Subject: Guided air cylinder for handling machines

Hello,

We sell pneumatic components under our own label and have them made under contract. Machine builders ask us for a compact guided air cylinder that pushes, lifts, clamps or stops workpieces without an extra guide beside it. We expect to sell 12,000 a year.

The stroke is 75 mm at 50 to 500 mm/s. At 5 bar it must push 70 N while carrying 3.8 kg (37 N) across the stroke at the tool face. With that load, fully out, the face may sag 0.3 mm, play included. As a separate case, it must resist 0.69 N m of twist about the stroke. It must stop the full load at top speed by itself.

Supply is filtered, unlubricated air at 1.2 to 10 bar, proof 15 bar. It works in dry halls at 5 to 40 °C and should run five million double strokes without regreasing.

Drawn back, it may be 155 mm long overall, 75 mm wide and 34 mm high, and weigh 750 g. It must fit existing machines:

- Body: M4 screws from above or M5 from below, on 44 x 24 mm, first pair 5 mm from the front. Below, two 3 mm dowels 24 mm apart, 27 mm from the front, and M4 T-bolts on two lines 38 mm apart.
- Rear: four M5 on 56 x 22 mm, two 3 mm dowels 24 mm apart.
- Tool face: four M5 on 54 x 16 mm, two 3 mm dowels 24 mm apart.
- Air: M5 ports, usable from the top or one side.
- Magnetic position switches with a 6.2 mm foot, bought separately.

We can pay about 40 euros each. The maker will be a mid-sized pneumatics firm that mills, turns, grinds, presses and assembles, with the usual suppliers of castings, forgings, profiles, sheet metal, mouldings, coatings, seals, bearings and fasteners.

Please send us a proposal.

Regards,
Product management

## Design

## What the load asks for

The hardest guide case is 37 N across the tool face with the stroke fully out. The hardest case for the drive line is the end stop. With about 0.3 kg of moving parts, 4.1 kg at 0.5 m/s brings 0.51 J. The twist is milder: on rods 46 mm apart, 0.69 N m gives 15 N per rod, against 18.5 N from the side load.

## Cylinder and guides side by side

| Choice | Option | Result |
|---|---|---|
| Layout | Guide stacked on the cylinder | 12 mm bush seats, the 19 mm ring groove of a 16 mm bore and three 2 mm walls stack to 37 mm; the limit is 34 |
| | **Cylinder between two rods, one body** | 30 mm high, 64 mm wide |
| Bore | 12 mm | 113 mm² x 0.5 MPa = 57 N; too weak |
| | **16 mm** | 201 mm² x 0.5 MPa = 101 N |
| | 20 mm | Its 10 mm radius cuts the bolt holes, whose edges are 9.85 mm from the axis |
| Bearings | Ball bushes | Low drag, but dearer, and they need hardened rods |
| | **Sintered bronze bushes** | Enough, as worked out below |

The given bolt holes, 24 mm apart, pass between the bore and the guides. Rods 46 mm apart leave 2.85 mm between each hole and the bush seat.

## Keeping the tool face level

Each rod runs in two bushes, 10 mm bore by 10 mm long, at depths of 0 and 39.5 mm. Fully out, the tool face is 93 mm from the middle of the front bush. The front pair carries 37 x 132.5 / 39.5 = 124 N and the rear pair 87 N. At a friction of 0.1 they drag 21 N. A front bush sees 62 N / 100 mm² x 0.5 m/s = 0.31 MPa m/s, where sintered bronze bears about 1.8. Plain bushes therefore do, and the price favours them.

Two 10 mm steel rods bend 0.07 mm under the load. Running clearance is 0.04 mm, and I allow 0.07 mm at the tolerances. That adds 0.035 + 88 x 0.07 / 49.5 = 0.16 mm, so the sag is 0.23 mm. With 8 mm rods the bending grows by (10/8)⁴ to 0.17 mm, and the total of 0.33 mm fails.

Both bushes must still hold the rod when it is fully out, so its tail stands 18.5 mm out of the rear when drawn back. Rods ending flush with the rear would need the bushes within about 31 mm of the front. The sag would then be 0.29 mm, with almost nothing in hand.

The piston rod must not become a third guide. Its bolt has 0.5 mm of clearance in the plate, and play at collar and piston lets its end float about 0.5 mm each way when out. Drawn back the float is only hundredths, so the bolt is tightened there.

## Stopping 0.51 J

A urethane ring of 14.5 x 10.5 x 4 mm on each closure ends the stroke. At a modulus of 30 MPa its stiffness is 30 x 78.5 / 4 = 590 N/mm. Full energy squeezes it 1.5 mm at 5 bar and 1.7 mm at 10 bar. It stands 2 mm proud of its boss, so metal does not meet metal if that modulus holds, which moulded rings must confirm. Air cushions would need needles, seals and length at both ends.

The ring stiffens as it is squeezed. I take 1.4 kN at the stop, an estimate to be tested:

- Piston, 1.8 mm front land: about 100 MPa in bending.
- Riveted stem: 1,400 / (π x 5.03 x 1) = 89 MPa in shear.
- M4 plate bolt: 1,400 / 8.78 = 159 MPa.
- Retaining ring groove: 1,400 / 28 mm² = 50 MPa, somewhat more because the ring is open.

These are nominal stresses of one blow. Fatigue at the piston's groove corner, the rivet and the bolt's thread is still to be worked out.

## Getting air past a guide rod

The top ports sit 19 mm off the axis, almost above a guide rod, so a vertical drilling can't reach the cylinder. A 1.9 mm passage instead slants down at 35° from a small groove in the top. It crosses the foot of the port, clears the bush seat by 3.5 mm and enters the chamber. A pressed 2 mm steel ball shuts its mouth. At 500 mm/s the air in it moves at 201 x 0.5 / 2.84 = 35 m/s, which is modest.

The front side port is drilled straight to its top port. The rear one would meet a rear mounting thread if it lay beside its top port. It sits 10.5 mm further forward, and a lengthwise drilling, shut by a third ball, joins the two. Plugs close the side ports as delivered.

## A body from a solid profile

| Option | Result |
|---|---|
| Milled from bar | Six T-grooves to cut in every piece |
| Die cast | Pores threaten tightness and a smooth anodised bore |
| Hollow profile | The bores still need machining, and the die is dearer |
| **Solid profile, bored** | Switch grooves and T-slots come with the bar |

The bore runs right through, so it can be honed end to end. Each end steps from an 18 mm mouth to a 16.7 mm seat. The O-ring passes the ring groove untouched and meets only a 30° lead-in. The seats run past the air passages, so the piston seal never rubs on their edges. Retaining rings hold both closures without screws.

Body length is the sum of the stack: 75 stroke, 10 piston, 8 bumpers, 9.6 closure flanges and 5.4 for the ring ends, or 108 mm.

## Materials and processes

| Piece | Material | Process | What it asks of the shape |
|---|---|---|---|
| Body | Aluminium 6063-T6 | Extruded, sawn, bored, honed, hard anodised | Constant outline; cylinder cut 0.04 over for the oxide |
| Plate | Steel C45 | Sawn from drawn flat, drilled, nickel plated | Bar section 25 x 8 |
| Guide rods | Steel C45 | Turned, ground, hard chromed | Plain diameter; 0.02 left for chrome |
| Piston rod | Stainless 304 | Turned, flats milled, ground | Stem for riveting |
| Piston, collar, head cover | Aluminium 6061-T6 | Turned, thinly anodised | Round, with square grooves |
| Bumpers | TPU, 90 Shore A | Injection moulded | One shape for both ends |

Bought parts are the bushes, nitrile seals, rings, balls, magnet, bolts, plugs with gaskets, and label. Nitrile suits air at 5 to 40 °C. The piston's magnet works switches through the aluminium wall. The unit has no cables of its own; hoses and switch leads belong to the machine.

## Building and servicing it

1. Press in the balls, then the deep bushes against their step, then the front ones flush. Size each pair in line to 10 H7 and put grease between them.
2. Fit the rear closure and its ring.
3. Feed the riveted piston and rod in from the front, then the collar over the rod, and its ring.
4. Bolt the guide rods to the plate in a fixture that keeps them parallel, and slide them in.
5. Draw the plate back and tighten its centre bolt, with a spanner on the rod's flats.
6. Fit plugs and label; test for leaks and smooth travel.

For service, the centre bolt frees the plate and guide rods together. The rings then release the closures, with their seals and bumpers.

## Check against the brief

| Target | Verdict |
|---|---|
| 75 mm stroke | Met between unloaded bumpers: 108 − 33 = 75 mm |
| 50 to 500 mm/s | To be tested |
| 70 N at 5 bar with side load | 101 − 21 = about 80 N before seal friction; to be tested |
| Sag 0.3 mm | Met by calculation when new, 0.23 mm; about 0.03 mm more clearance from wear would use up the rest, so wear is to be tested |
| Twist 0.69 N m | Met; 15 N per rod gives 15 x 93 / 98 = 14 MPa, and C45 yields above 300 |
| Stops the full load | 1.7 mm of 2 mm used at 10 bar, 1.8 mm when the load also moves downward; to be tested |
| Works from 1.2 bar | 18 N of pull unloaded; to be tested. It won't draw back the full side load, which drags 21 N, and pushing that load leaves only 3 N for the seals. This needs ball bushes, with hardened rods and a body redrawn to make room for them, or the buyer's leave for a higher least pressure at full load |
| 15 bar proof | To be tested; 1.5 x 8 / 1.83 = 6.6 MPa where a bolt hole passes the cylinder, but some walls beside the ports are thinner and must be worked out first |
| Five million double strokes | To be tested on unlubricated air, with only the grease put in at assembly; under hard stops the bumpers may wear out sooner |
| 5 to 40 °C | Suits the materials; to be tested |
| 155 x 75 x 34 mm | Met: 139.5 x 67 x 30.1 mm, with tails, plugs and label |
| 750 g | Estimated 680 g; to be weighed |
| Mounting, tooling, ports, switches | Met for the given sizes: holes on 44 x 24, 56 x 22 and 54 x 16 mm, dowels 24 and T-slots 38 mm apart, 6.5 mm grooves for the 6.2 mm foot; a machine plate behind the rear face also needs two holes for the rod tails, to be confirmed by the buyer, or the rods must end flush |
| About 40 euros | Not costed, quotes for 12,000 a year are needed; served by plain bushes, the solid profile, retaining rings and turned closures |

These weak spots stay open:

- Blows above about 0.2 J at 5 bar, or 0.1 J at 10 bar, squeeze a bumper by more than a quarter. Where every stroke ends harder, it is a wearing part; the full life then needs a larger bumper or, if the buyer gives up stopping without outside help, a shock absorber on the machine.
- The end position gives with pressure, by 101 / 590 = 0.17 mm when pushing out at 5 bar. Ask the buyer whether that will do.
- The gap between plate and body closes to 5 mm and can pinch a finger. The machine must guard it, and we don't yet know that existing ones do.

design.py (build123d, millimetres) builds the pieces and their assembly, and ends with product, the parts list, where each made piece names the folder of its shop programs. Its other words: bodies: what moves as one, the first standing still; joins: how the copies of a body hold; joints: a tree, each at 0 in the pose drawn; flexible: thin and springy; stops: copies that meet at the end of a range; order: each copy with the way it comes from, and how far; show: about six seconds of the product at work; stands: false if it is held, hung or bolted down; mounted: what a wall, door or bench holds; set: formed after fitting; part_of: the larger machine; carries: the load of its use; yearly: how many are made in a year; spec: the ratings, loads, sizes and flows of such a product; drives: what moves each axis; tools: tool points with their payload.

FILE: design.py
"""Compact guided air cylinder, 16 mm bore, 75 mm stroke, on plain bushes, fully extended."""

from math import cos, pi, radians, sin, tan

from build123d import *


BORE, STROKE = 16, 75
M4, M5 = 4, 5
PITCH = {M4: 0.7, M5: 0.8}
TAP_DRILL = {M4: 3.3, M5: 4.2}
DRILL_POINT = 118
EDGE_BREAK = 0.3

# Body: x from its front face, y and z from the piston's axis
BODY_L, BODY_W, BODY_H = 108, 64, 30
SIDE, TOP = BODY_W / 2, BODY_H / 2
CORNER_R, LIP_R, ROOT_R = 1.5, 0.4, 0.8
CHANNEL_OUT, CHANNEL_IN, CHANNEL_DEPTH = 25.8, 17.4, 4.5
CHANNEL_KNEE, CHANNEL_KNEE_DEPTH, CHANNEL_FLOOR = 23.8, 2.3, 3.8
VEE_IN, VEE_ROOT, VEE_OUT, VEE_DEPTH = 24.7, 26.6, 27.8, 1
SWITCH_Y, SWITCH_MOUTH, SWITCH_DEPTH = 4.3, 5.4, 4.5
SWITCH_W, SWITCH_LIP = 6.5, 1.2  # room for the switch's 6.2 foot, and the lips that its set screw lifts it against
FLUTE_HIGH, FLUTE_LOW, FLUTE_DEPTH = 2.7, 7.8, 3  # groove along each side, below the axis
FLUTE_ROOT_HIGH, FLUTE_ROOT_LOW = 4.8, 6.8
SLOT_Y, SLOT_MOUTH, SLOT_LIP, SLOT_W, SLOT_H = 19, 4.4, 2.5, 7.4, 3.7  # T-slots for M4 bolts

GUIDE_Y, GUIDE_D = 23, 10
GUIDE_WAY_D = 11.4  # behind the bushes
BUSH_D, BUSH_L, BUSH_PRESS = 12, 10, 0.04  # oil-filled sintered bush in an H7 seat
BUSH_BORE = GUIDE_D + 0.025  # F7 as bought; it closes as the bush is pressed in, and is sized last to H7
BUSH_X = (0, 39.5)  # one seat keeps both in line; the room between them stores grease
BUSH_SEAT_DEPTH = BUSH_X[1] + BUSH_L

# Each end of the bore steps down from mouth to seat: the O-rings pass the ring groove untouched, and meet only the seat's lead-in
MOUTH_D, SEAT_D = 18, 16.7
FRONT_SEAT, REAR_SEAT = 12.3, 9.3  # past the air passages, so the piston seal goes in clear of them and the bumpers can bulge
OXIDE, OVERSIZE = 0.025, 0.04  # the bores are cut oversize, and the anodising closes them to the middle of H8
MOUTH_CUT, SEAT_CUT, BORE_HONED = MOUTH_D + OVERSIZE, SEAT_D + OVERSIZE, BORE + OVERSIZE
SEAL_LEAD, SEAL_LEAD_ANGLE = 0.6, 30
SEAL_FLARE = SEAL_LEAD * tan(radians(SEAL_LEAD_ANGLE))
RING_EDGE, RING_GROOVE_D, RING_GROOVE_W, RING_T = 1.5, 19, 1.1, 1  # DIN 472 ring for an 18 bore
RING_BACK, RING_LUG, RING_EYE, RING_GAP = 2.2, 4.1, 2, 3.6
RING_X = RING_EDGE + RING_GROOVE_W
CLOSURE_FLOAT = 0.1  # room for the ring to spring in
CLOSURE_X = RING_X + CLOSURE_FLOAT
RIM_T, RIM_PLAY = 1, 0.08  # a closure's rim lies between the ring and the mouth's floor
MOUTH_DEPTH = CLOSURE_X + RIM_T

MOUNT_X, MOUNT_PITCH, MOUNT_Y = 5, 44, 12
MOUNT_D, MOUNT_CBORE_D, MOUNT_CBORE_DEPTH = 4.3, 8, 4.5  # for ISO 4762 M4 screws
MOUNT_THREAD = 10  # M5 from the underside
MOUNTS = [(x, y) for x in (MOUNT_X, MOUNT_X + MOUNT_PITCH) for y in (-MOUNT_Y, MOUNT_Y)]
DOWEL_D, DOWEL_Y = 3, 12  # H7, for ISO 2338 pins, in body and plate
DOWEL_X, DOWEL_DEPTH, DOWEL_PILOT, DOWEL_DRILLED = MOUNT_X + MOUNT_PITCH / 2, 6, 2.8, 6.6
REAR_Y, REAR_Z, REAR_THREAD, REAR_DRILLED = 28, 11, 12, 13.4  # M5 in the rear face
REAR_HOLES = [(y, z) for y in (-REAR_Y, REAR_Y) for z in (-REAR_Z, REAR_Z)]

TOP_PORT_X, PORT_Y = (11, BODY_L - 8), -19  # M5 x 0.8 air ports
SIDE_PORT_X, PORT_Z = (TOP_PORT_X[0], BODY_L - 18.5), 10
PORT_FULL_THREAD, TAP_LEAD = 4.5, 1.5 * PITCH[M5]  # ISO 16030 port, cut by a bottoming tap
PORT_THREAD = PORT_FULL_THREAD + TAP_LEAD
PORT_DRILLED = PORT_THREAD + TAP_LEAD  # as much again for the chips
PASSAGE_D, PASSAGE_ANGLE, PASSAGE_L = 1.9, 35, 22.1
PASSAGE_Y, PASSAGE_Z = -25.4, 14.5  # its mouth, on the inner flank of the vee groove
PASSAGE_WAY = Vector(0, cos(radians(PASSAGE_ANGLE)), -sin(radians(PASSAGE_ANGLE)))
LINK_L = SIDE + PORT_Y + 0.5  # from each side port to just past the line of the top ports' axes
GALLERY_L = BODY_L - SIDE_PORT_X[1] + 1  # from the rear face to the rear link
BALL_D = 2
BALL_SEAT_D, BALL_SEAT_DEPTH, BALL_SUNK = 1.97, 2.5, 2.15  # reamed undersize; the ball is pressed down to the step

# Plate and rods
PLATE_W, PLATE_H, PLATE_T, PLATE_GAP = 62, 25, 8, 5
PLATE_X = -(STROKE + PLATE_GAP)
TOOL_Y, TOOL_Z = 27, 8  # M5 for the tooling
TOOL_HOLES = [(y, z) for y in (-TOOL_Y, TOOL_Y) for z in (-TOOL_Z, TOOL_Z)]
GUIDE_CBORE_D, GUIDE_CBORE_DEPTH = 10.5, 3.8
ROD_CLEAR_D, ROD_CBORE_D, ROD_CBORE_DEPTH = 4.5, 8, 4.4
SPIGOT_D, SPIGOT_PLAY, SPIGOT_L = 7, 0.04, 3.8  # stops short of the bolt's head
GUIDE_TAIL = 18.5  # stands out of the rear when retracted
GUIDE_L = SPIGOT_L + PLATE_GAP + BODY_L + GUIDE_TAIL
GUIDE_PLAY, CHROME = 0.04, 0.02  # play in the sized bushes after plating
GUIDE_GROUND_D = GUIDE_D - GUIDE_PLAY - 2 * CHROME
GUIDE_THREAD, GUIDE_DRILLED, TAIL_CHAMFER = 11, 12.5, 0.8
ROD_D = 8
ROD_PLAY = 0.04  # in the collar
ROD_THREAD, ROD_DRILLED = 10.5, 13
FLATS_AF, FLATS_LEAD_ANGLE, ROD_CHAMFER = 6, 30, 0.5
FLATS_L = 4.5
STEM_D, STEM_PRESS, RIVET_D = 5, 0.03, 7  # carries the piston
RIVET_H = (RIVET_D - STEM_D) / 2

# Piston, closures, bumpers and seals
PISTON_L, PISTON_PLAY = 10, 0.12
PISTON_SEAL_Z, PISTON_SEAL_W, PISTON_SEAL_D = 1.8, 2.65, 10  # groove
PISTON_SEAL_T, PISTON_SEAL_SQUEEZE = 2, 0.2
MAGNET_Z, MAGNET_W, MAGNET_ID, MAGNET_OD, MAGNET_T, MAGNET_SPLIT = 5.5, 3, 11, 15.4, 2.8, 0.4
BUMPER_D, BUMPER_T, BUMPER_PLAY = 14.5, 4, 0.05  # air flows round it
BOSS_D, BOSS_L, BOSS_LEAD, NECK_D, NECK_W = 10.4, 2, 0.4, 9.7, 0.8  # a bumper snaps over it
CLOSURE_PLAY, COVER_FLANGE = 0.08, 3.7
COLLAR_FLANGE = BODY_L - STROKE - PISTON_L - 2 * (CLOSURE_X + BUMPER_T) - COVER_FLANGE
ORING_ID, ORING_CORD, ORING_GROOVE_D, ORING_GROOVE_W, ORING_LAND = 15, 1, 15.15, 1.3, 0.8
ROD_SEAL_Z, ROD_SEAL_W, ROD_SEAL_D, ROD_SEAL_MOUTH = 1, 3, 12, 9  # groove, and the mouth that the seal is folded through
ROD_SEAL_T, ROD_SEAL_LIP, ROD_SEAL_SQUEEZE = 2.5, 0.6, 0.2
NOTCHES, NOTCH_W, NOTCH_DEPTH = 4, 1.2, 0.5  # let air reach the whole piston while it lies on a bumper
PISTON_X = CLOSURE_X + COLLAR_FLANGE + BUMPER_T
ROD_L = PISTON_X - PLATE_X

# Plugs, bolts and label
PLUG_AF, PLUG_HEAD, PLUG_CROWN_ANGLE, PLUG_SLOT_W, PLUG_SLOT_DEPTH = 7, 2.5, 30, 1, 1.2
PLUG_L = 4  # the short M5 stud of air fittings (ISO 16030); a longer one would cover the passage
PLUG_NECK_D, PLUG_TIP = 4.4, 0.4  # the gasket is captive on the neck
PLUG_TURN = (30, -30)
GASKET_OD, GASKET_ID, GASKET_T = 7.8, 4.6, 0.5
GUIDE_BOLT_L, GUIDE_BOLT_HEAD_D, GUIDE_BOLT_HEAD, GUIDE_BOLT_KEY, GUIDE_BOLT_SOCKET = 10, 9.5, 2.75, 3, 1.8  # ISO 7380 M5
GUIDE_BOLT_RIM, GUIDE_BOLT_FLAT_D, GUIDE_BOLT_DOME_R = 0.4, 3.8, 5.5
PLATE_BOLT_L, PLATE_BOLT_HEAD_D, PLATE_BOLT_HEAD, PLATE_BOLT_KEY, PLATE_BOLT_SOCKET = 12, 7, 4, 3, 2  # ISO 4762 M4
LABEL_L, LABEL_W, LABEL_T, LABEL_R, LABEL_X, LABEL_Y = 20, 14, 0.1, 0.5, 30, -16.5

UP = (Align.CENTER, Align.CENTER, Align.MIN)
DOWN = (Align.CENTER, Align.CENTER, Align.MAX)


def point_length(d):
    """Height of a twist drill's point."""
    return d / 2 / tan(radians(DRILL_POINT / 2))


def turned(*outline):
    """A solid of revolution about z from its half section (radius, z)."""
    with BuildPart() as solid:
        with BuildSketch(Plane.XZ):
            Polygon(*outline, align=None)
        revolve(axis=Axis.Z)
    return solid.part


def drilling(d, depth, wide=None, wide_depth=0, mouth=0):
    """The room of a blind hole along +z: drilled d, tapped or reamed to wide, with a chamfered mouth."""
    r, big = d / 2, (wide or d) / 2
    start = [(big + mouth, 0), (big, mouth)] if mouth else [(big, 0)]
    step = [(big, wide_depth), (r, wide_depth)] if wide else []
    return turned((0, 0), *start, *step, (r, depth), (0, depth + point_length(d)))


def into(origin, way):
    """The place of a hole that enters at origin and runs along way."""
    return Plane(origin=origin, z_dir=way).location


def switch_groove(y):
    """Corners (y, z, radius) of a switch's T-groove in the top, toward -y. Its lips slope at 45 degrees underneath."""
    mouth, wide, lip = SWITCH_MOUTH / 2, SWITCH_W / 2, TOP - SWITCH_LIP
    side = [(mouth, TOP), (mouth, lip), (wide, lip - (wide - mouth)), (wide, TOP - SWITCH_DEPTH)]
    return [(y + dy, z, LIP_R) for dy, z in side] + [(y - dy, z, LIP_R) for dy, z in reversed(side)]


def body_outline():
    """Corners (y, z, radius) of the extrusion, anticlockwise from the far top edge."""
    floor, lip, roof = TOP - CHANNEL_DEPTH, SLOT_LIP - TOP, SLOT_LIP + SLOT_H - TOP
    channel = [(CHANNEL_OUT, TOP, LIP_R), (CHANNEL_KNEE, TOP - CHANNEL_KNEE_DEPTH, 2 * CORNER_R), (CHANNEL_KNEE, floor, ROOT_R),
               (CHANNEL_KNEE - CHANNEL_FLOOR, floor, ROOT_R), (CHANNEL_IN, TOP, ROOT_R)]
    vee = [(-VEE_IN, TOP, LIP_R), (-VEE_ROOT, TOP - VEE_DEPTH, LIP_R), (-VEE_OUT, TOP, ROOT_R)]
    top = [(SIDE, TOP, ROOT_R), *channel, *switch_groove(SWITCH_Y), *switch_groove(-SWITCH_Y), *vee, (-SIDE, TOP, ROOT_R)]
    flute = [(-SIDE, -FLUTE_HIGH, LIP_R), (FLUTE_DEPTH - SIDE, -FLUTE_ROOT_HIGH, ROOT_R),
             (FLUTE_DEPTH - SIDE, -FLUTE_ROOT_LOW, ROOT_R), (-SIDE, -FLUTE_LOW, LIP_R)]
    slot_side = [(SLOT_MOUTH / 2, -TOP), (SLOT_MOUTH / 2, lip), (SLOT_W / 2, lip), (SLOT_W / 2, roof)]
    slot = [(-SLOT_Y - dy, z, LIP_R) for dy, z in slot_side] + [(-SLOT_Y + dy, z, LIP_R) for dy, z in reversed(slot_side)]
    lower = [*flute, (-SIDE, -TOP, CORNER_R), *slot, *[(-y, -z, r) for y, z, r in switch_groove(SWITCH_Y)]]
    return top + lower + [(-y, z, r) for y, z, r in reversed(lower)]  # underside and far side


def body_section():
    """The extrusion's outline in y and z."""
    corners = body_outline()
    with BuildSketch() as section:
        Polygon(*[(y, z) for y, z, _ in corners], align=None)
        for y, z, radius in corners:
            fillet(section.vertices().sort_by_distance((y, z, 0))[0], radius)
    return section.sketch


def cylinder_room():
    """The piston's bore along z, with a mouth, a ring groove and a seat at each end, and a lead-in at each step."""
    mouth, seat, bore, groove = MOUTH_CUT / 2, SEAT_CUT / 2, BORE_HONED / 2, RING_GROOVE_D / 2
    entry = [(0, 0), (mouth + SEAL_FLARE, 0), (mouth, SEAL_LEAD), (mouth, RING_EDGE), (groove, RING_EDGE), (groove, RING_X), (mouth, RING_X),
             (mouth, MOUTH_DEPTH), (seat + SEAL_FLARE, MOUTH_DEPTH), (seat, MOUTH_DEPTH + SEAL_LEAD)]
    front, rear = ([*entry, (seat, depth), (bore, depth + SEAL_LEAD)] for depth in (FRONT_SEAT, REAR_SEAT))
    return turned(*front, *[(r, BODY_L - z) for r, z in reversed(rear)])


def guide_room():
    """A guide bore along z: the seat of both bushes, then the way for the rod's tail."""
    seat, way = BUSH_D / 2, GUIDE_WAY_D / 2
    return turned((0, 0), (seat + SEAL_FLARE, 0), (seat, SEAL_LEAD), (seat, BUSH_SEAT_DEPTH), (way, BUSH_SEAT_DEPTH),
                  (way, BODY_L - SEAL_LEAD), (way + SEAL_FLARE, BODY_L), (0, BODY_L))


def make_body():
    section, cylinder, guide = body_section(), cylinder_room(), guide_room()
    port = drilling(TAP_DRILL[M5], PORT_DRILLED, M5, PORT_THREAD)
    rear_thread = drilling(TAP_DRILL[M5], REAR_DRILLED, M5, REAR_THREAD)
    dowel = drilling(DOWEL_PILOT, DOWEL_DRILLED, DOWEL_D, DOWEL_DEPTH, EDGE_BREAK)
    passage = drilling(PASSAGE_D, PASSAGE_L + BALL_D, BALL_SEAT_D, BALL_SEAT_DEPTH + BALL_D)
    gallery = drilling(PASSAGE_D, GALLERY_L, BALL_SEAT_D, BALL_SEAT_DEPTH)
    link = drilling(PASSAGE_D, LINK_L)
    with BuildPart() as body:
        with BuildSketch(Plane.YZ):
            add(section)
        extrude(amount=BODY_L)
        # Cylinder and guide bores
        with Locations(Plane.YZ):
            add(cylinder, mode=Mode.SUBTRACT)
            with Locations((-GUIDE_Y, 0), (GUIDE_Y, 0)):
                add(guide, mode=Mode.SUBTRACT)
        # Mounting: through the top, from the underside, from the rear
        with Locations(*[(x, y, TOP) for x, y in MOUNTS]):
            CounterBoreHole(MOUNT_D / 2, MOUNT_CBORE_D / 2, MOUNT_CBORE_DEPTH)
        with Locations(*[(x, y, -TOP) for x, y in MOUNTS]):
            Cylinder(M5 / 2, MOUNT_THREAD, align=UP, mode=Mode.SUBTRACT)
        with Locations(*[into((BODY_L, y, z), (-1, 0, 0)) for y, z in REAR_HOLES]):
            add(rear_thread, mode=Mode.SUBTRACT)
        for y in (-DOWEL_Y, DOWEL_Y):
            with Locations((DOWEL_X, y, -TOP), into((BODY_L, y, 0), (-1, 0, 0))):
                add(dowel, mode=Mode.SUBTRACT)
        # Air: four ports, a slanting passage into each chamber, and the links from the side ports
        with Locations(*[into((x, PORT_Y, TOP), (0, 0, -1)) for x in TOP_PORT_X]):
            add(port, mode=Mode.SUBTRACT)
        with Locations(*[into((x, -SIDE, PORT_Z), (0, 1, 0)) for x in SIDE_PORT_X]):
            add(port, mode=Mode.SUBTRACT)
            add(link, mode=Mode.SUBTRACT)
        with Locations(*[into(Vector(x, PASSAGE_Y, PASSAGE_Z) - PASSAGE_WAY * BALL_D, PASSAGE_WAY) for x in TOP_PORT_X]):
            add(passage, mode=Mode.SUBTRACT)
        with Locations(into((BODY_L, PORT_Y, PORT_Z), (-1, 0, 0))):
            add(gallery, mode=Mode.SUBTRACT)
    return body.part


def make_plate():
    """The rods meet its back, z = 0; the tooling sits on z = PLATE_T. Its width lies along x."""
    with BuildPart() as plate:
        Box(PLATE_W, PLATE_H, PLATE_T, align=UP)
        chamfer(plate.edges(), EDGE_BREAK)
        with Locations((0, 0, PLATE_T)):
            CounterBoreHole(ROD_CLEAR_D / 2, ROD_CBORE_D / 2, ROD_CBORE_DEPTH)
            with Locations((-GUIDE_Y, 0), (GUIDE_Y, 0)):
                CounterBoreHole(SPIGOT_D / 2, GUIDE_CBORE_D / 2, GUIDE_CBORE_DEPTH)
            with Locations(*TOOL_HOLES):
                Hole(M5 / 2)
            with Locations((-DOWEL_Y, 0), (DOWEL_Y, 0)):
                CounterSinkHole(DOWEL_D / 2, DOWEL_D / 2 + EDGE_BREAK, counter_sink_angle=90)
        for y, d in ((GUIDE_Y, SPIGOT_D), (DOWEL_Y, DOWEL_D)):
            with Locations((-y, 0), (y, 0)):
                Cone(d / 2 + EDGE_BREAK, d / 2, EDGE_BREAK, align=UP, mode=Mode.SUBTRACT)
    return plate.part


def make_guide_rod():
    """The end of the spigot that sits in the plate is at z = 0."""
    r, spigot, c = GUIDE_GROUND_D / 2, (SPIGOT_D - SPIGOT_PLAY) / 2, EDGE_BREAK
    thread = drilling(TAP_DRILL[M5], GUIDE_DRILLED, M5, GUIDE_THREAD)
    with BuildPart() as rod:
        with BuildSketch(Plane.XZ):
            Polygon((0, 0), (spigot - c, 0), (spigot, c), (spigot, SPIGOT_L), (r - c, SPIGOT_L), (r, SPIGOT_L + c),
                    (r, GUIDE_L - TAIL_CHAMFER), (r - TAIL_CHAMFER, GUIDE_L), (0, GUIDE_L), align=None)
        revolve(axis=Axis.Z)
        add(thread, mode=Mode.SUBTRACT)
    return rod.part


def stem_allowance():
    """The length of stem that is spun over into the piston's countersink."""
    r, head = (STEM_D + STEM_PRESS) / 2, RIVET_D / 2
    return RIVET_H * ((r * r + r * head + head * head) / (3 * r * r) - 1) + EDGE_BREAK ** 2 / r


def make_piston_rod(riveted=True):
    """The end that meets the plate is at z = 0. Before riveting, its stem is plain and a little longer."""
    r, stem, end = (ROD_D - ROD_PLAY) / 2, (STEM_D + STEM_PRESS) / 2, ROD_L + PISTON_L
    blank_end = end + stem_allowance()
    tip = [(stem, end - RIVET_H), (RIVET_D / 2, end), (0, end)] if riveted else [(stem, blank_end - EDGE_BREAK), (stem - EDGE_BREAK, blank_end), (0, blank_end)]
    flat, lead = FLATS_AF / 2, (ROD_D - FLATS_AF) / 2 / tan(radians(FLATS_LEAD_ANGLE))
    thread = drilling(TAP_DRILL[M4], ROD_DRILLED, M4, ROD_THREAD)
    with BuildPart() as rod:
        with BuildSketch(Plane.XZ):
            Polygon((0, 0), (r - ROD_CHAMFER, 0), (r, ROD_CHAMFER), (r, ROD_L), (stem, ROD_L), *tip, align=None)
        revolve(axis=Axis.Z)
        add(thread, mode=Mode.SUBTRACT)
        # Spanner flats, which run out on a slope that spares the rod seal
        with BuildSketch(Plane.XZ):
            Polygon((flat, 0), (ROD_D / 2, 0), (ROD_D / 2, FLATS_L + lead), (flat, FLATS_L), align=None)
            mirror(about=Plane.YZ)
        extrude(amount=ROD_D, both=True, mode=Mode.SUBTRACT)
    return rod.part


def make_piston():
    """Its face toward the rod is z = 0."""
    r = (BORE - PISTON_PLAY) / 2
    with BuildPart() as piston:
        Cylinder(r, PISTON_L, align=UP)
        chamfer(piston.edges().filter_by(GeomType.CIRCLE), EDGE_BREAK)
        with BuildSketch(Plane.XZ):
            for d, z, width in ((PISTON_SEAL_D, PISTON_SEAL_Z, PISTON_SEAL_W), (MAGNET_ID, MAGNET_Z, MAGNET_W)):
                with Locations((d / 2, z)):
                    Rectangle(r, width, align=Align.MIN)
        revolve(axis=Axis.Z, mode=Mode.SUBTRACT)
        with Locations((0, 0, PISTON_L)):
            CounterSinkHole(STEM_D / 2, RIVET_D / 2, counter_sink_angle=90)
        Cone(STEM_D / 2 + EDGE_BREAK, STEM_D / 2, EDGE_BREAK, align=UP, mode=Mode.SUBTRACT)
    return piston.part


def oring_z(flange):
    """Where a closure's O-ring groove starts."""
    return flange - ORING_LAND - ORING_GROOVE_W


def closure(flange):
    """What collar and head cover share: a rim, a flange with its O-ring groove, and the bumper's boss. The outer face is z = 0."""
    rim, r, boss, c, length = (MOUTH_D - RIM_PLAY) / 2, (SEAT_D - CLOSURE_PLAY) / 2, BOSS_D / 2, EDGE_BREAK, flange + BOSS_L
    with BuildPart() as blank:
        with BuildSketch(Plane.XZ):
            Polygon((0, 0), (rim - c, 0), (rim, c), (rim, RIM_T), (r, RIM_T), (r, flange - c), (r - c, flange), (boss, flange),
                    (boss, length - BOSS_LEAD), (boss - BOSS_LEAD, length), (0, length), align=None)
            for d, z, width in ((ORING_GROOVE_D, oring_z(flange), ORING_GROOVE_W), (NECK_D, flange, NECK_W)):
                with Locations((d / 2, z)):
                    Rectangle(r, width, align=Align.MIN, mode=Mode.SUBTRACT)
        revolve(axis=Axis.Z)
    return blank.part


def make_collar():
    blank = closure(COLLAR_FLANGE)
    with BuildPart() as collar:
        add(blank)
        with Locations((0, 0, COLLAR_FLANGE + BOSS_L)):
            CounterSinkHole(ROD_D / 2, ROD_D / 2 + EDGE_BREAK, counter_sink_angle=90)
        with Locations((0, 0, ROD_SEAL_Z)):
            Cylinder(ROD_SEAL_D / 2, ROD_SEAL_W, align=UP, mode=Mode.SUBTRACT)
        Cylinder(ROD_SEAL_MOUTH / 2, ROD_SEAL_Z, align=UP, mode=Mode.SUBTRACT)
        Cone(ROD_SEAL_MOUTH / 2 + EDGE_BREAK, ROD_SEAL_MOUTH / 2, EDGE_BREAK, align=UP, mode=Mode.SUBTRACT)
    return collar.part


def make_head_cover():
    blank = closure(COVER_FLANGE)
    with BuildPart() as cover:
        add(blank)
    return cover.part


def make_bumper():
    """A urethane ring whose inner bead, on z = 0, snaps into the neck of a closure's boss."""
    with BuildPart() as bumper:
        Cylinder(BUMPER_D / 2, BUMPER_T, align=UP)
        with Locations((0, 0, BUMPER_T)):
            CounterBoreHole(NECK_D / 2 + BUMPER_PLAY, BOSS_D / 2 + BUMPER_PLAY, BUMPER_T - NECK_W + BUMPER_PLAY)
        with BuildSketch(Plane.XY.offset(BUMPER_T)):
            with PolarLocations(BUMPER_D / 2, NOTCHES, start_angle=45):
                Rectangle(BUMPER_D / 2, NOTCH_W)
        extrude(amount=-NOTCH_DEPTH, mode=Mode.SUBTRACT)
    return bumper.part


def make_port_plug():
    """The face under its head is z = 0. Its slot runs from flat to flat, along x."""
    corner = PLUG_AF / 2 / cos(pi / 6)
    crown = (corner - PLUG_AF / 2) * tan(radians(PLUG_CROWN_ANGLE))
    r, neck = M5 / 2, PLUG_NECK_D / 2
    stud = [(0, -PLUG_L), (r - PLUG_TIP, -PLUG_L), (r, PLUG_TIP - PLUG_L), (r, -PITCH[M5]), (neck, -PITCH[M5]), (neck, 0)]
    with BuildPart() as plug:
        with BuildSketch(Plane.XZ):
            Polygon(*stud, (corner, 0), (corner, PLUG_HEAD - crown), (PLUG_AF / 2, PLUG_HEAD), (0, PLUG_HEAD), align=None)
        revolve(axis=Axis.Z)
        with BuildSketch():
            Circle(PLUG_AF)
            RegularPolygon(PLUG_AF / 2, 6, major_radius=False, rotation=30, mode=Mode.SUBTRACT)
        extrude(amount=PLUG_HEAD, mode=Mode.SUBTRACT)
        with Locations((0, 0, PLUG_HEAD)):
            Box(2 * PLUG_AF, PLUG_SLOT_W, PLUG_SLOT_DEPTH, align=DOWN, mode=Mode.SUBTRACT)
    return plug.part


def make_plug_gasket():
    with BuildPart() as gasket:
        Cylinder(GASKET_OD / 2, GASKET_T, align=UP)
        Hole(GASKET_ID / 2)
    return gasket.part


def make_guide_bush():
    """Drawn as bought, before it is pressed in and sized."""
    with BuildPart() as bush:
        Cylinder((BUSH_D + BUSH_PRESS) / 2, BUSH_L, align=UP)
        Hole(BUSH_BORE / 2)
        chamfer(bush.edges().filter_by(GeomType.CIRCLE), EDGE_BREAK)
    return bush.part


def make_retaining_ring():
    """As it sits in its groove, with a lug and a pliers' eye on each side of the gap."""
    r, taper = RING_GROOVE_D / 2, RING_BACK / 5
    lug_y = RING_GAP / 2 + RING_LUG / 2
    lug_x = ((r - RING_LUG / 2 - taper) ** 2 - lug_y ** 2) ** 0.5
    with BuildPart() as ring:
        with BuildSketch():
            Circle(r)
            with Locations((taper, 0)):
                Circle(r - RING_BACK + taper, mode=Mode.SUBTRACT)
            with Locations((r, 0)):
                Rectangle(r, 2 * lug_y, mode=Mode.SUBTRACT)
            with Locations((lug_x, -lug_y), (lug_x, lug_y)):
                Circle(RING_LUG / 2)
                Circle(RING_EYE / 2, mode=Mode.SUBTRACT)
        extrude(amount=RING_T)
    return ring.part


def make_piston_seal():
    """An oval double-acting seal, drawn free: it presses on the bore and on its groove's floor."""
    with BuildPart() as seal:
        with BuildSketch(Plane.XZ):
            with Locations(((BORE + PISTON_SEAL_D) / 4, 0)):
                SlotOverall((BORE - PISTON_SEAL_D) / 2 + 2 * PISTON_SEAL_SQUEEZE, PISTON_SEAL_T)
        revolve(axis=Axis.Z)
    return seal.part


def make_rod_seal():
    """A U-cup, drawn free: its heel is on z = 0 and its lips spread toward the pressure."""
    inner, outer, top = ROD_D / 2, ROD_SEAL_D / 2, ROD_SEAL_T
    tip_in, tip_out, middle = inner - ROD_SEAL_SQUEEZE, outer + ROD_SEAL_SQUEEZE, (inner + outer) / 2
    with BuildPart() as seal:
        with BuildSketch(Plane.XZ):
            Polygon((inner, 0), (outer, 0), (outer, top / 2), (tip_out, top), (tip_out - ROD_SEAL_LIP, top), (middle, top / 2),
                    (tip_in + ROD_SEAL_LIP, top), (tip_in, top), (inner, top / 2), align=None)
        revolve(axis=Axis.Z)
    return seal.part


def make_o_ring():
    with BuildPart() as ring:
        Torus((ORING_ID + ORING_CORD) / 2, ORING_CORD / 2)
    return ring.part


def make_magnet():
    """A split ring of rubber-bonded ferrite."""
    with BuildPart() as magnet:
        with BuildSketch():
            Circle(MAGNET_OD / 2)
            Circle(MAGNET_ID / 2, mode=Mode.SUBTRACT)
            Rectangle(MAGNET_OD, MAGNET_SPLIT, align=(Align.MIN, Align.CENTER), mode=Mode.SUBTRACT)
        extrude(amount=MAGNET_T)
    return magnet.part


def make_ball():
    with BuildPart() as ball:
        Sphere(BALL_D / 2)
    return ball.part


def make_guide_bolt():
    """A button head screw. The face under its head is z = 0."""
    rim, flat = (GUIDE_BOLT_HEAD_D / 2, GUIDE_BOLT_RIM), (GUIDE_BOLT_FLAT_D / 2, GUIDE_BOLT_HEAD)
    with BuildPart() as bolt:
        with BuildSketch(Plane.XZ):
            with BuildLine():
                Polyline(flat, (0, GUIDE_BOLT_HEAD), (0, 0), (GUIDE_BOLT_HEAD_D / 2, 0), rim)
                RadiusArc(flat, rim, GUIDE_BOLT_DOME_R)
            make_face()
        revolve(axis=Axis.Z)
        Cylinder(M5 / 2, GUIDE_BOLT_L, align=DOWN)
        with BuildSketch(Plane.XY.offset(GUIDE_BOLT_HEAD)):
            RegularPolygon(GUIDE_BOLT_KEY / 2, 6, major_radius=False)
        extrude(amount=-GUIDE_BOLT_SOCKET, mode=Mode.SUBTRACT)
    return bolt.part


def make_plate_bolt():
    with BuildPart() as bolt:
        Cylinder(PLATE_BOLT_HEAD_D / 2, PLATE_BOLT_HEAD, align=UP)
        chamfer(bolt.edges().sort_by(Axis.Z)[-1], EDGE_BREAK)
        Cylinder(M4 / 2, PLATE_BOLT_L, align=DOWN)
        with BuildSketch(Plane.XY.offset(PLATE_BOLT_HEAD)):
            RegularPolygon(PLATE_BOLT_KEY / 2, 6, major_radius=False)
        extrude(amount=-PLATE_BOLT_SOCKET, mode=Mode.SUBTRACT)
    return bolt.part


def make_label():
    with BuildPart() as label:
        with BuildSketch():
            RectangleRounded(LABEL_L, LABEL_W, LABEL_R)
        extrude(amount=LABEL_T)
    return label.part


def rearward(x, y=0):
    """A place in the plane of the rods, with the piece's z toward the rear."""
    return Location((x, y, TOP), (0, 90, 0))


def forward(x, y=0):
    """A place in the plane of the rods, with the piece's z toward the plate and its x across."""
    return Location((x, y, TOP), (0, -90, 90))


def at_side_port(x, proud=0, turn=0):
    return Location((x, -SIDE - proud, TOP + PORT_Z), (90, 0, turn))


COLLAR_AT, COVER_AT = rearward(CLOSURE_X), forward(BODY_L - CLOSURE_X)
PISTON_AT, PLATE_AT = rearward(PISTON_X), forward(PLATE_X)

if __name__ == "__main__":
    guide_rod, guide_bolt, bush, ring = make_guide_rod(), make_guide_bolt(), make_guide_bush(), make_retaining_ring()
    o_ring, bumper, ball, plug, gasket = make_o_ring(), make_bumper(), make_ball(), make_port_plug(), make_plug_gasket()
    assembly = Compound(children=[
        Location((0, 0, TOP)) * make_body(),  # Body-1
        *[rearward(x, y) * bush for x in BUSH_X for y in (-GUIDE_Y, GUIDE_Y)],  # Guide bush
        *[Location(Vector(x, PASSAGE_Y, TOP + PASSAGE_Z) + PASSAGE_WAY * BALL_SUNK) * ball for x in TOP_PORT_X],  # Ball
        Location((BODY_L - BALL_SUNK, PORT_Y, TOP + PORT_Z)) * ball,  # Ball-3
        COLLAR_AT * make_collar(),  # Collar-1
        COLLAR_AT * Pos(0, 0, ROD_SEAL_Z) * make_rod_seal(),  # Rod seal-1
        COLLAR_AT * Pos(0, 0, oring_z(COLLAR_FLANGE) + ORING_GROOVE_W / 2) * o_ring,  # O-ring-1
        COLLAR_AT * Pos(0, 0, COLLAR_FLANGE) * bumper,  # Bumper-1
        rearward(RING_X - RING_T) * ring,  # Retaining ring-1
        COVER_AT * make_head_cover(),  # Head cover-1
        COVER_AT * Pos(0, 0, oring_z(COVER_FLANGE) + ORING_GROOVE_W / 2) * o_ring,  # O-ring-2
        COVER_AT * Pos(0, 0, COVER_FLANGE) * bumper,  # Bumper-2
        rearward(BODY_L - RING_X) * ring,  # Retaining ring-2
        *[at_side_port(x) * gasket for x in SIDE_PORT_X],  # Plug gasket
        *[at_side_port(x, GASKET_T, turn) * plug for x, turn in zip(SIDE_PORT_X, PLUG_TURN)],  # Port plug
        Location((LABEL_X, LABEL_Y, BODY_H)) * make_label(),  # Label-1
        PISTON_AT * make_piston(),  # Piston-1
        PISTON_AT * Pos(0, 0, PISTON_SEAL_Z + PISTON_SEAL_W / 2) * make_piston_seal(),  # Piston seal-1
        PISTON_AT * Pos(0, 0, MAGNET_Z + (MAGNET_W - MAGNET_T) / 2) * make_magnet(),  # Magnet-1
        rearward(PLATE_X) * make_piston_rod(),  # Piston rod-1
        PLATE_AT * make_plate(),  # Plate-1
        *[rearward(PLATE_X - SPIGOT_L, y) * guide_rod for y in (-GUIDE_Y, GUIDE_Y)],  # Guide rod
        *[forward(PLATE_X - PLATE_T + GUIDE_CBORE_DEPTH, y) * guide_bolt for y in (-GUIDE_Y, GUIDE_Y)],  # Guide bolt
        forward(PLATE_X - PLATE_T + ROD_CBORE_DEPTH) * make_plate_bolt(),  # Plate bolt-1
    ])

RATED_BAR, MOST_BAR, PROOF_BAR, SIDE_LOAD, PLATE_TORQUE = 5, 10, 15, 37, 0.69
STOP_FORCE = 1400  # full payload at top speed and pressure, into a bumper that stiffens as it is squeezed
AREA = pi / 4 * BORE ** 2
FRONT, REAR = [-1, 0, 0], [1, 0, 0]
PLATE_FACE = [PLATE_X - PLATE_T, 0, TOP]
BLANKING_PLUG = "M5 blanking plug with captive NBR-faced gasket, slotted hexagon head 7 (SMC M-5P)"


def thread(male, d, start, end):
    return {"male": male, "d": d, "pitch": PITCH[d], "from": list(start), "to": list(end)}


# Supply: air at 1.2 to 10 bar from the host machine's 5/2 valve, whose dump valve is the emergency stop.
# The rear port drives the plate out, the front port draws it back. The unit has no electric parts:
# the piston's magnet works the 24 V switches that a user may slide into the grooves.
# The gap between plate and body closes to 5 mm and can pinch a finger: the host machine guards it.
# Lubrication: the air needs no oil. Bore, seals, rods and bushes are greased for life in assembly, with lithium soap grease NLGI 2.
# End stops: a bumper (90 Shore A, 590 N/mm) stands 2 mm proud of its boss. Full payload at top speed, 0.51 J, squeezes it
# 1.5 mm at 5 bar and 1.7 mm at 10 bar, so metal never meets metal. Blows up to 0.2 J squeeze it a quarter at most, which it
# bears for its whole life; where every stroke ends harder than that, it is a wearing part.
product = {
    "name": "Compact guided air cylinder, 16 mm bore, 75 mm stroke",
    "yearly": 12000,
    "pieces": {
        # The bore is honed to Ra 0.2, and is Ra 0.4 or finer once hard anodised
        "Body": {"folder": "body", "material": "aluminium 6063-T6", "finish": "#d9dad2 anodised aluminium",
                 "threads": [thread(False, M5, (x, -SIDE, PORT_Z), (x, PORT_THREAD - SIDE, PORT_Z)) for x in SIDE_PORT_X]},
        "Plate": {"folder": "plate", "material": "steel C45", "finish": "nickel",
                  "threads": [thread(False, M5, (x, y, 0), (x, y, PLATE_T)) for x, y in TOOL_HOLES]},
        "Guide rod": {"folder": "guide_rod", "material": "steel C45", "finish": "chrome",
                      "threads": [thread(False, M5, (0, 0, 0), (0, 0, GUIDE_THREAD))]},
        "Piston rod": {"folder": "piston_rod", "material": "stainless steel 304", "finish": "polished stainless steel", "set": True},
        "Piston": {"folder": "piston", "material": "aluminium 6061-T6", "finish": "aluminium"},
        "Collar": {"folder": "collar", "material": "aluminium 6061-T6", "finish": "aluminium"},
        "Head cover": {"folder": "head_cover", "material": "aluminium 6061-T6", "finish": "aluminium"},
        "Bumper": {"folder": "bumper", "material": "TPU", "finish": "#d8b060 plastic"},
        "Port plug": {"bought": BLANKING_PLUG, "material": "steel", "finish": "nickel",
                      "threads": [thread(True, M5, (0, 0, -PLUG_L), (0, 0, -PITCH[M5]))]},
        "Plug gasket": {"bought": BLANKING_PLUG, "material": "steel", "finish": "black rubber"},
        "Guide bolt": {"bought": "ISO7380 M5x10", "finish": "nickel"},
        "Guide bush": {"bought": "oil-impregnated sintered bronze plain bush 10 x 12 x 10, bore F7, outside s7", "material": "sintered bronze", "finish": "bronze"},
        "Retaining ring": {"bought": "DIN 472 internal circlip 18 x 1", "material": "spring steel", "finish": "blackened steel", "flexible": True},
        "Piston seal": {"bought": "pneumatic piston seal 16 x 10 x 2, NBR", "material": "rubber NBR", "finish": "black rubber"},
        "Rod seal": {"bought": "pneumatic U-cup rod seal 8 x 12 x 2.5, NBR", "material": "rubber NBR", "finish": "black rubber"},
        "O-ring": {"bought": "ORING 15x1", "material": "rubber NBR", "finish": "black rubber"},
        "Magnet": {"bought": "split ring magnet 15.4 x 11 x 2.8, rubber-bonded ferrite", "material": "rubber NBR", "finish": "#3a3330 rubber", "grams": 1},
        "Ball": {"bought": "BALL 2", "finish": "#3c3c3e steel"},
        "Plate bolt": {"bought": "ISO4762 M4x12", "finish": "nickel"},
        "Label": {"bought": "self-adhesive polyester label 20 x 14", "material": "PET", "finish": "#f2eef2 plastic"},
    },
    "bodies": {
        "body": ["Body-1"],
        "slide": ["Piston-1", "Piston seal-1", "Magnet-1", "Piston rod-1", "Plate-1", "Guide rod-1", "Guide rod-2",
                  "Guide bolt-1", "Guide bolt-2", "Plate bolt-1"],
    },
    "joins": [
        *[[f"Guide bush-{n}", "Body-1", "press"] for n in (1, 2, 3, 4)],
        *[[f"Ball-{n}", "Body-1", "press"] for n in (1, 2, 3)],
        ["Bumper-1", "Collar-1", "snap"], ["Bumper-2", "Head cover-1", "snap"],
        ["Retaining ring-1", "Body-1", "snap"], ["Retaining ring-2", "Body-1", "snap"],
        ["Piston-1", "Piston rod-1", "press"], ["Piston rod-1", "Piston-1", "stake"],
        # Threadlocker
        ["Plate bolt-1", "Piston rod-1", "glue"], ["Guide bolt-1", "Guide rod-1", "glue"], ["Guide bolt-2", "Guide rod-2", "glue"],
        ["Label-1", "Body-1", "glue"],
    ],
    "joints": [{"name": "stroke", "type": "slide", "on": "body", "moves": "slide", "at": [PISTON_X, 0, TOP], "axis": REAR, "range": [0, STROKE]}],
    "stops": [{"joint": "stroke", "at": 0, "between": ["Piston-1", "Bumper-1"]},
              {"joint": "stroke", "at": STROKE, "between": ["Piston-1", "Bumper-2"]}],
    # The forces are those of the outward stroke; drawing back, the rod's area is lost: 75 and 151 N
    "drives": [{"joint": "stroke", "by": ["Body-1", "Piston-1"], "rated": round(AREA * RATED_BAR / 10), "peak": round(AREA * MOST_BAR / 10), "speed": 500}],
    "tools": [{"on": "Plate-1", "at": PLATE_FACE, "payload_kg": 3.8}],
    "order": [
        {"put": ["Body-1"]},
        {"put": ["Ball-1", "Ball-2"], "from": list(-PASSAGE_WAY), "travel": 15},
        {"put": ["Ball-3"], "from": REAR, "travel": 10},
        {"put": ["Guide bush-3", "Guide bush-4"], "from": FRONT, "travel": 60},  # oiled, on a piloted m5 mandrel, down to the step
        {"put": ["Guide bush-1", "Guide bush-2"], "from": FRONT, "travel": 20},  # flush under the mandrel's collar
        # Each pair of bushes is sized in line to 10 H7 with a burnishing pin and plug-gauged through both; then 0.5 g of grease goes between them
        {"group": "rear closure", "steps": [
            {"put": ["Head cover-1"]},
            {"put": ["O-ring-2"], "from": FRONT, "travel": 10},
            {"put": ["Bumper-2"], "from": FRONT, "travel": 10}]},
        {"put": ["@rear closure"], "from": REAR, "travel": 20},  # O-ring and seat greased
        {"put": ["Retaining ring-2"], "from": REAR, "travel": 10},
        {"group": "piston", "steps": [
            {"put": ["Piston-1"]},
            {"put": ["Piston rod-1"], "from": FRONT, "travel": 20},
            {"put": ["Piston seal-1"], "from": REAR, "travel": 15},
            {"put": ["Magnet-1"], "from": REAR, "travel": 10}]},
        {"put": ["@piston"], "from": FRONT, "travel": 35},  # 0.3 g of grease on the bore, the seal and in its groove
        {"group": "front closure", "steps": [
            {"put": ["Collar-1"]},
            {"put": ["Rod seal-1"], "from": FRONT, "travel": 10},
            {"put": ["O-ring-1"], "from": REAR, "travel": 10},
            {"put": ["Bumper-1"], "from": REAR, "travel": 10}]},
        {"put": ["@front closure"], "from": FRONT, "travel": 105},  # rod, bearing and O-ring greased, the rod seal's cup filled
        {"put": ["Retaining ring-1"], "from": FRONT, "travel": 95},
        {"group": "guide", "steps": [
            {"put": ["Plate-1"]},
            {"put": ["Guide rod-1", "Guide rod-2"], "from": REAR, "travel": 15},
            {"put": ["Guide bolt-1", "Guide bolt-2"], "from": FRONT, "travel": 25}]},  # 3 N m, the rods clamped parallel in a fixture
        {"put": ["@guide"], "from": FRONT, "travel": 140},  # both rods greased
        {"put": ["Plate bolt-1"], "from": FRONT, "travel": 25},  # 1.5 N m with the plate drawn back, against a spanner on the rod's flats
        *[{"put": [f"Port plug-{n}", f"Plug gasket-{n}"], "from": [0, -1, 0], "travel": 12} for n in (1, 2)],
        {"put": ["Label-1"], "from": [0, 0, 1], "travel": 10},
    ],
    "show": [{"move": {"stroke": STROKE}, "seconds": 1.5}, {"move": {"stroke": 0}, "seconds": 1.5},
             {"move": {"stroke": STROKE}, "seconds": 1.5}, {"move": {"stroke": 0}, "seconds": 1.5}],
    "carries": [{"on": ["Plate-1"], "newtons": SIDE_LOAD}],
    "stands": False,
    "mounted": ["Body-1"],
    "part_of": "handling machine",
    "spec": {
        "size": [BODY_L - PLATE_X + PLATE_T, BODY_W + GASKET_T + PLUG_HEAD, BODY_H],
        "grams": 680,
        "mates": [["Body-1", "M5"], ["Plate-1", "M5"]],
        "work": [{"drive": "stroke", "by": "fluid", "out": "stroke", "travel": STROKE, "newtons": 70, "rated": round(AREA * RATED_BAR / 10)}],
        "loads": [{"in": "Body-1", "bar": PROOF_BAR},
                  {"on": "Plate-1", "newtons": SIDE_LOAD, "way": [0, -1, 0], "at": PLATE_FACE},
                  {"on": "Plate-1", "newtons": round(1000 * PLATE_TORQUE / TOOL_Y), "way": [0, 0, -1], "at": [PLATE_FACE[0], TOOL_Y, TOP]},
                  {"joint": "stroke", "newtons": round(AREA * MOST_BAR / 10)},
                  {"joint": "stroke", "newtons": STOP_FORCE}],
        "flows": [{"of": "air", "bar": MOST_BAR, "in": [TOP_PORT_X[0], PORT_Y, BODY_H - 1], "out": [PISTON_X + STROKE / 2, -BORE / 2 + 2, TOP],
                   "open": {"stroke": STROKE}, "bore": 1.5},
                  {"of": "air", "bar": MOST_BAR, "in": [TOP_PORT_X[1], PORT_Y, BODY_H - 1], "out": [PISTON_X + STROKE / 2, 0, TOP],
                   "open": {"stroke": 0}, "bore": 1.5}],
    },
}
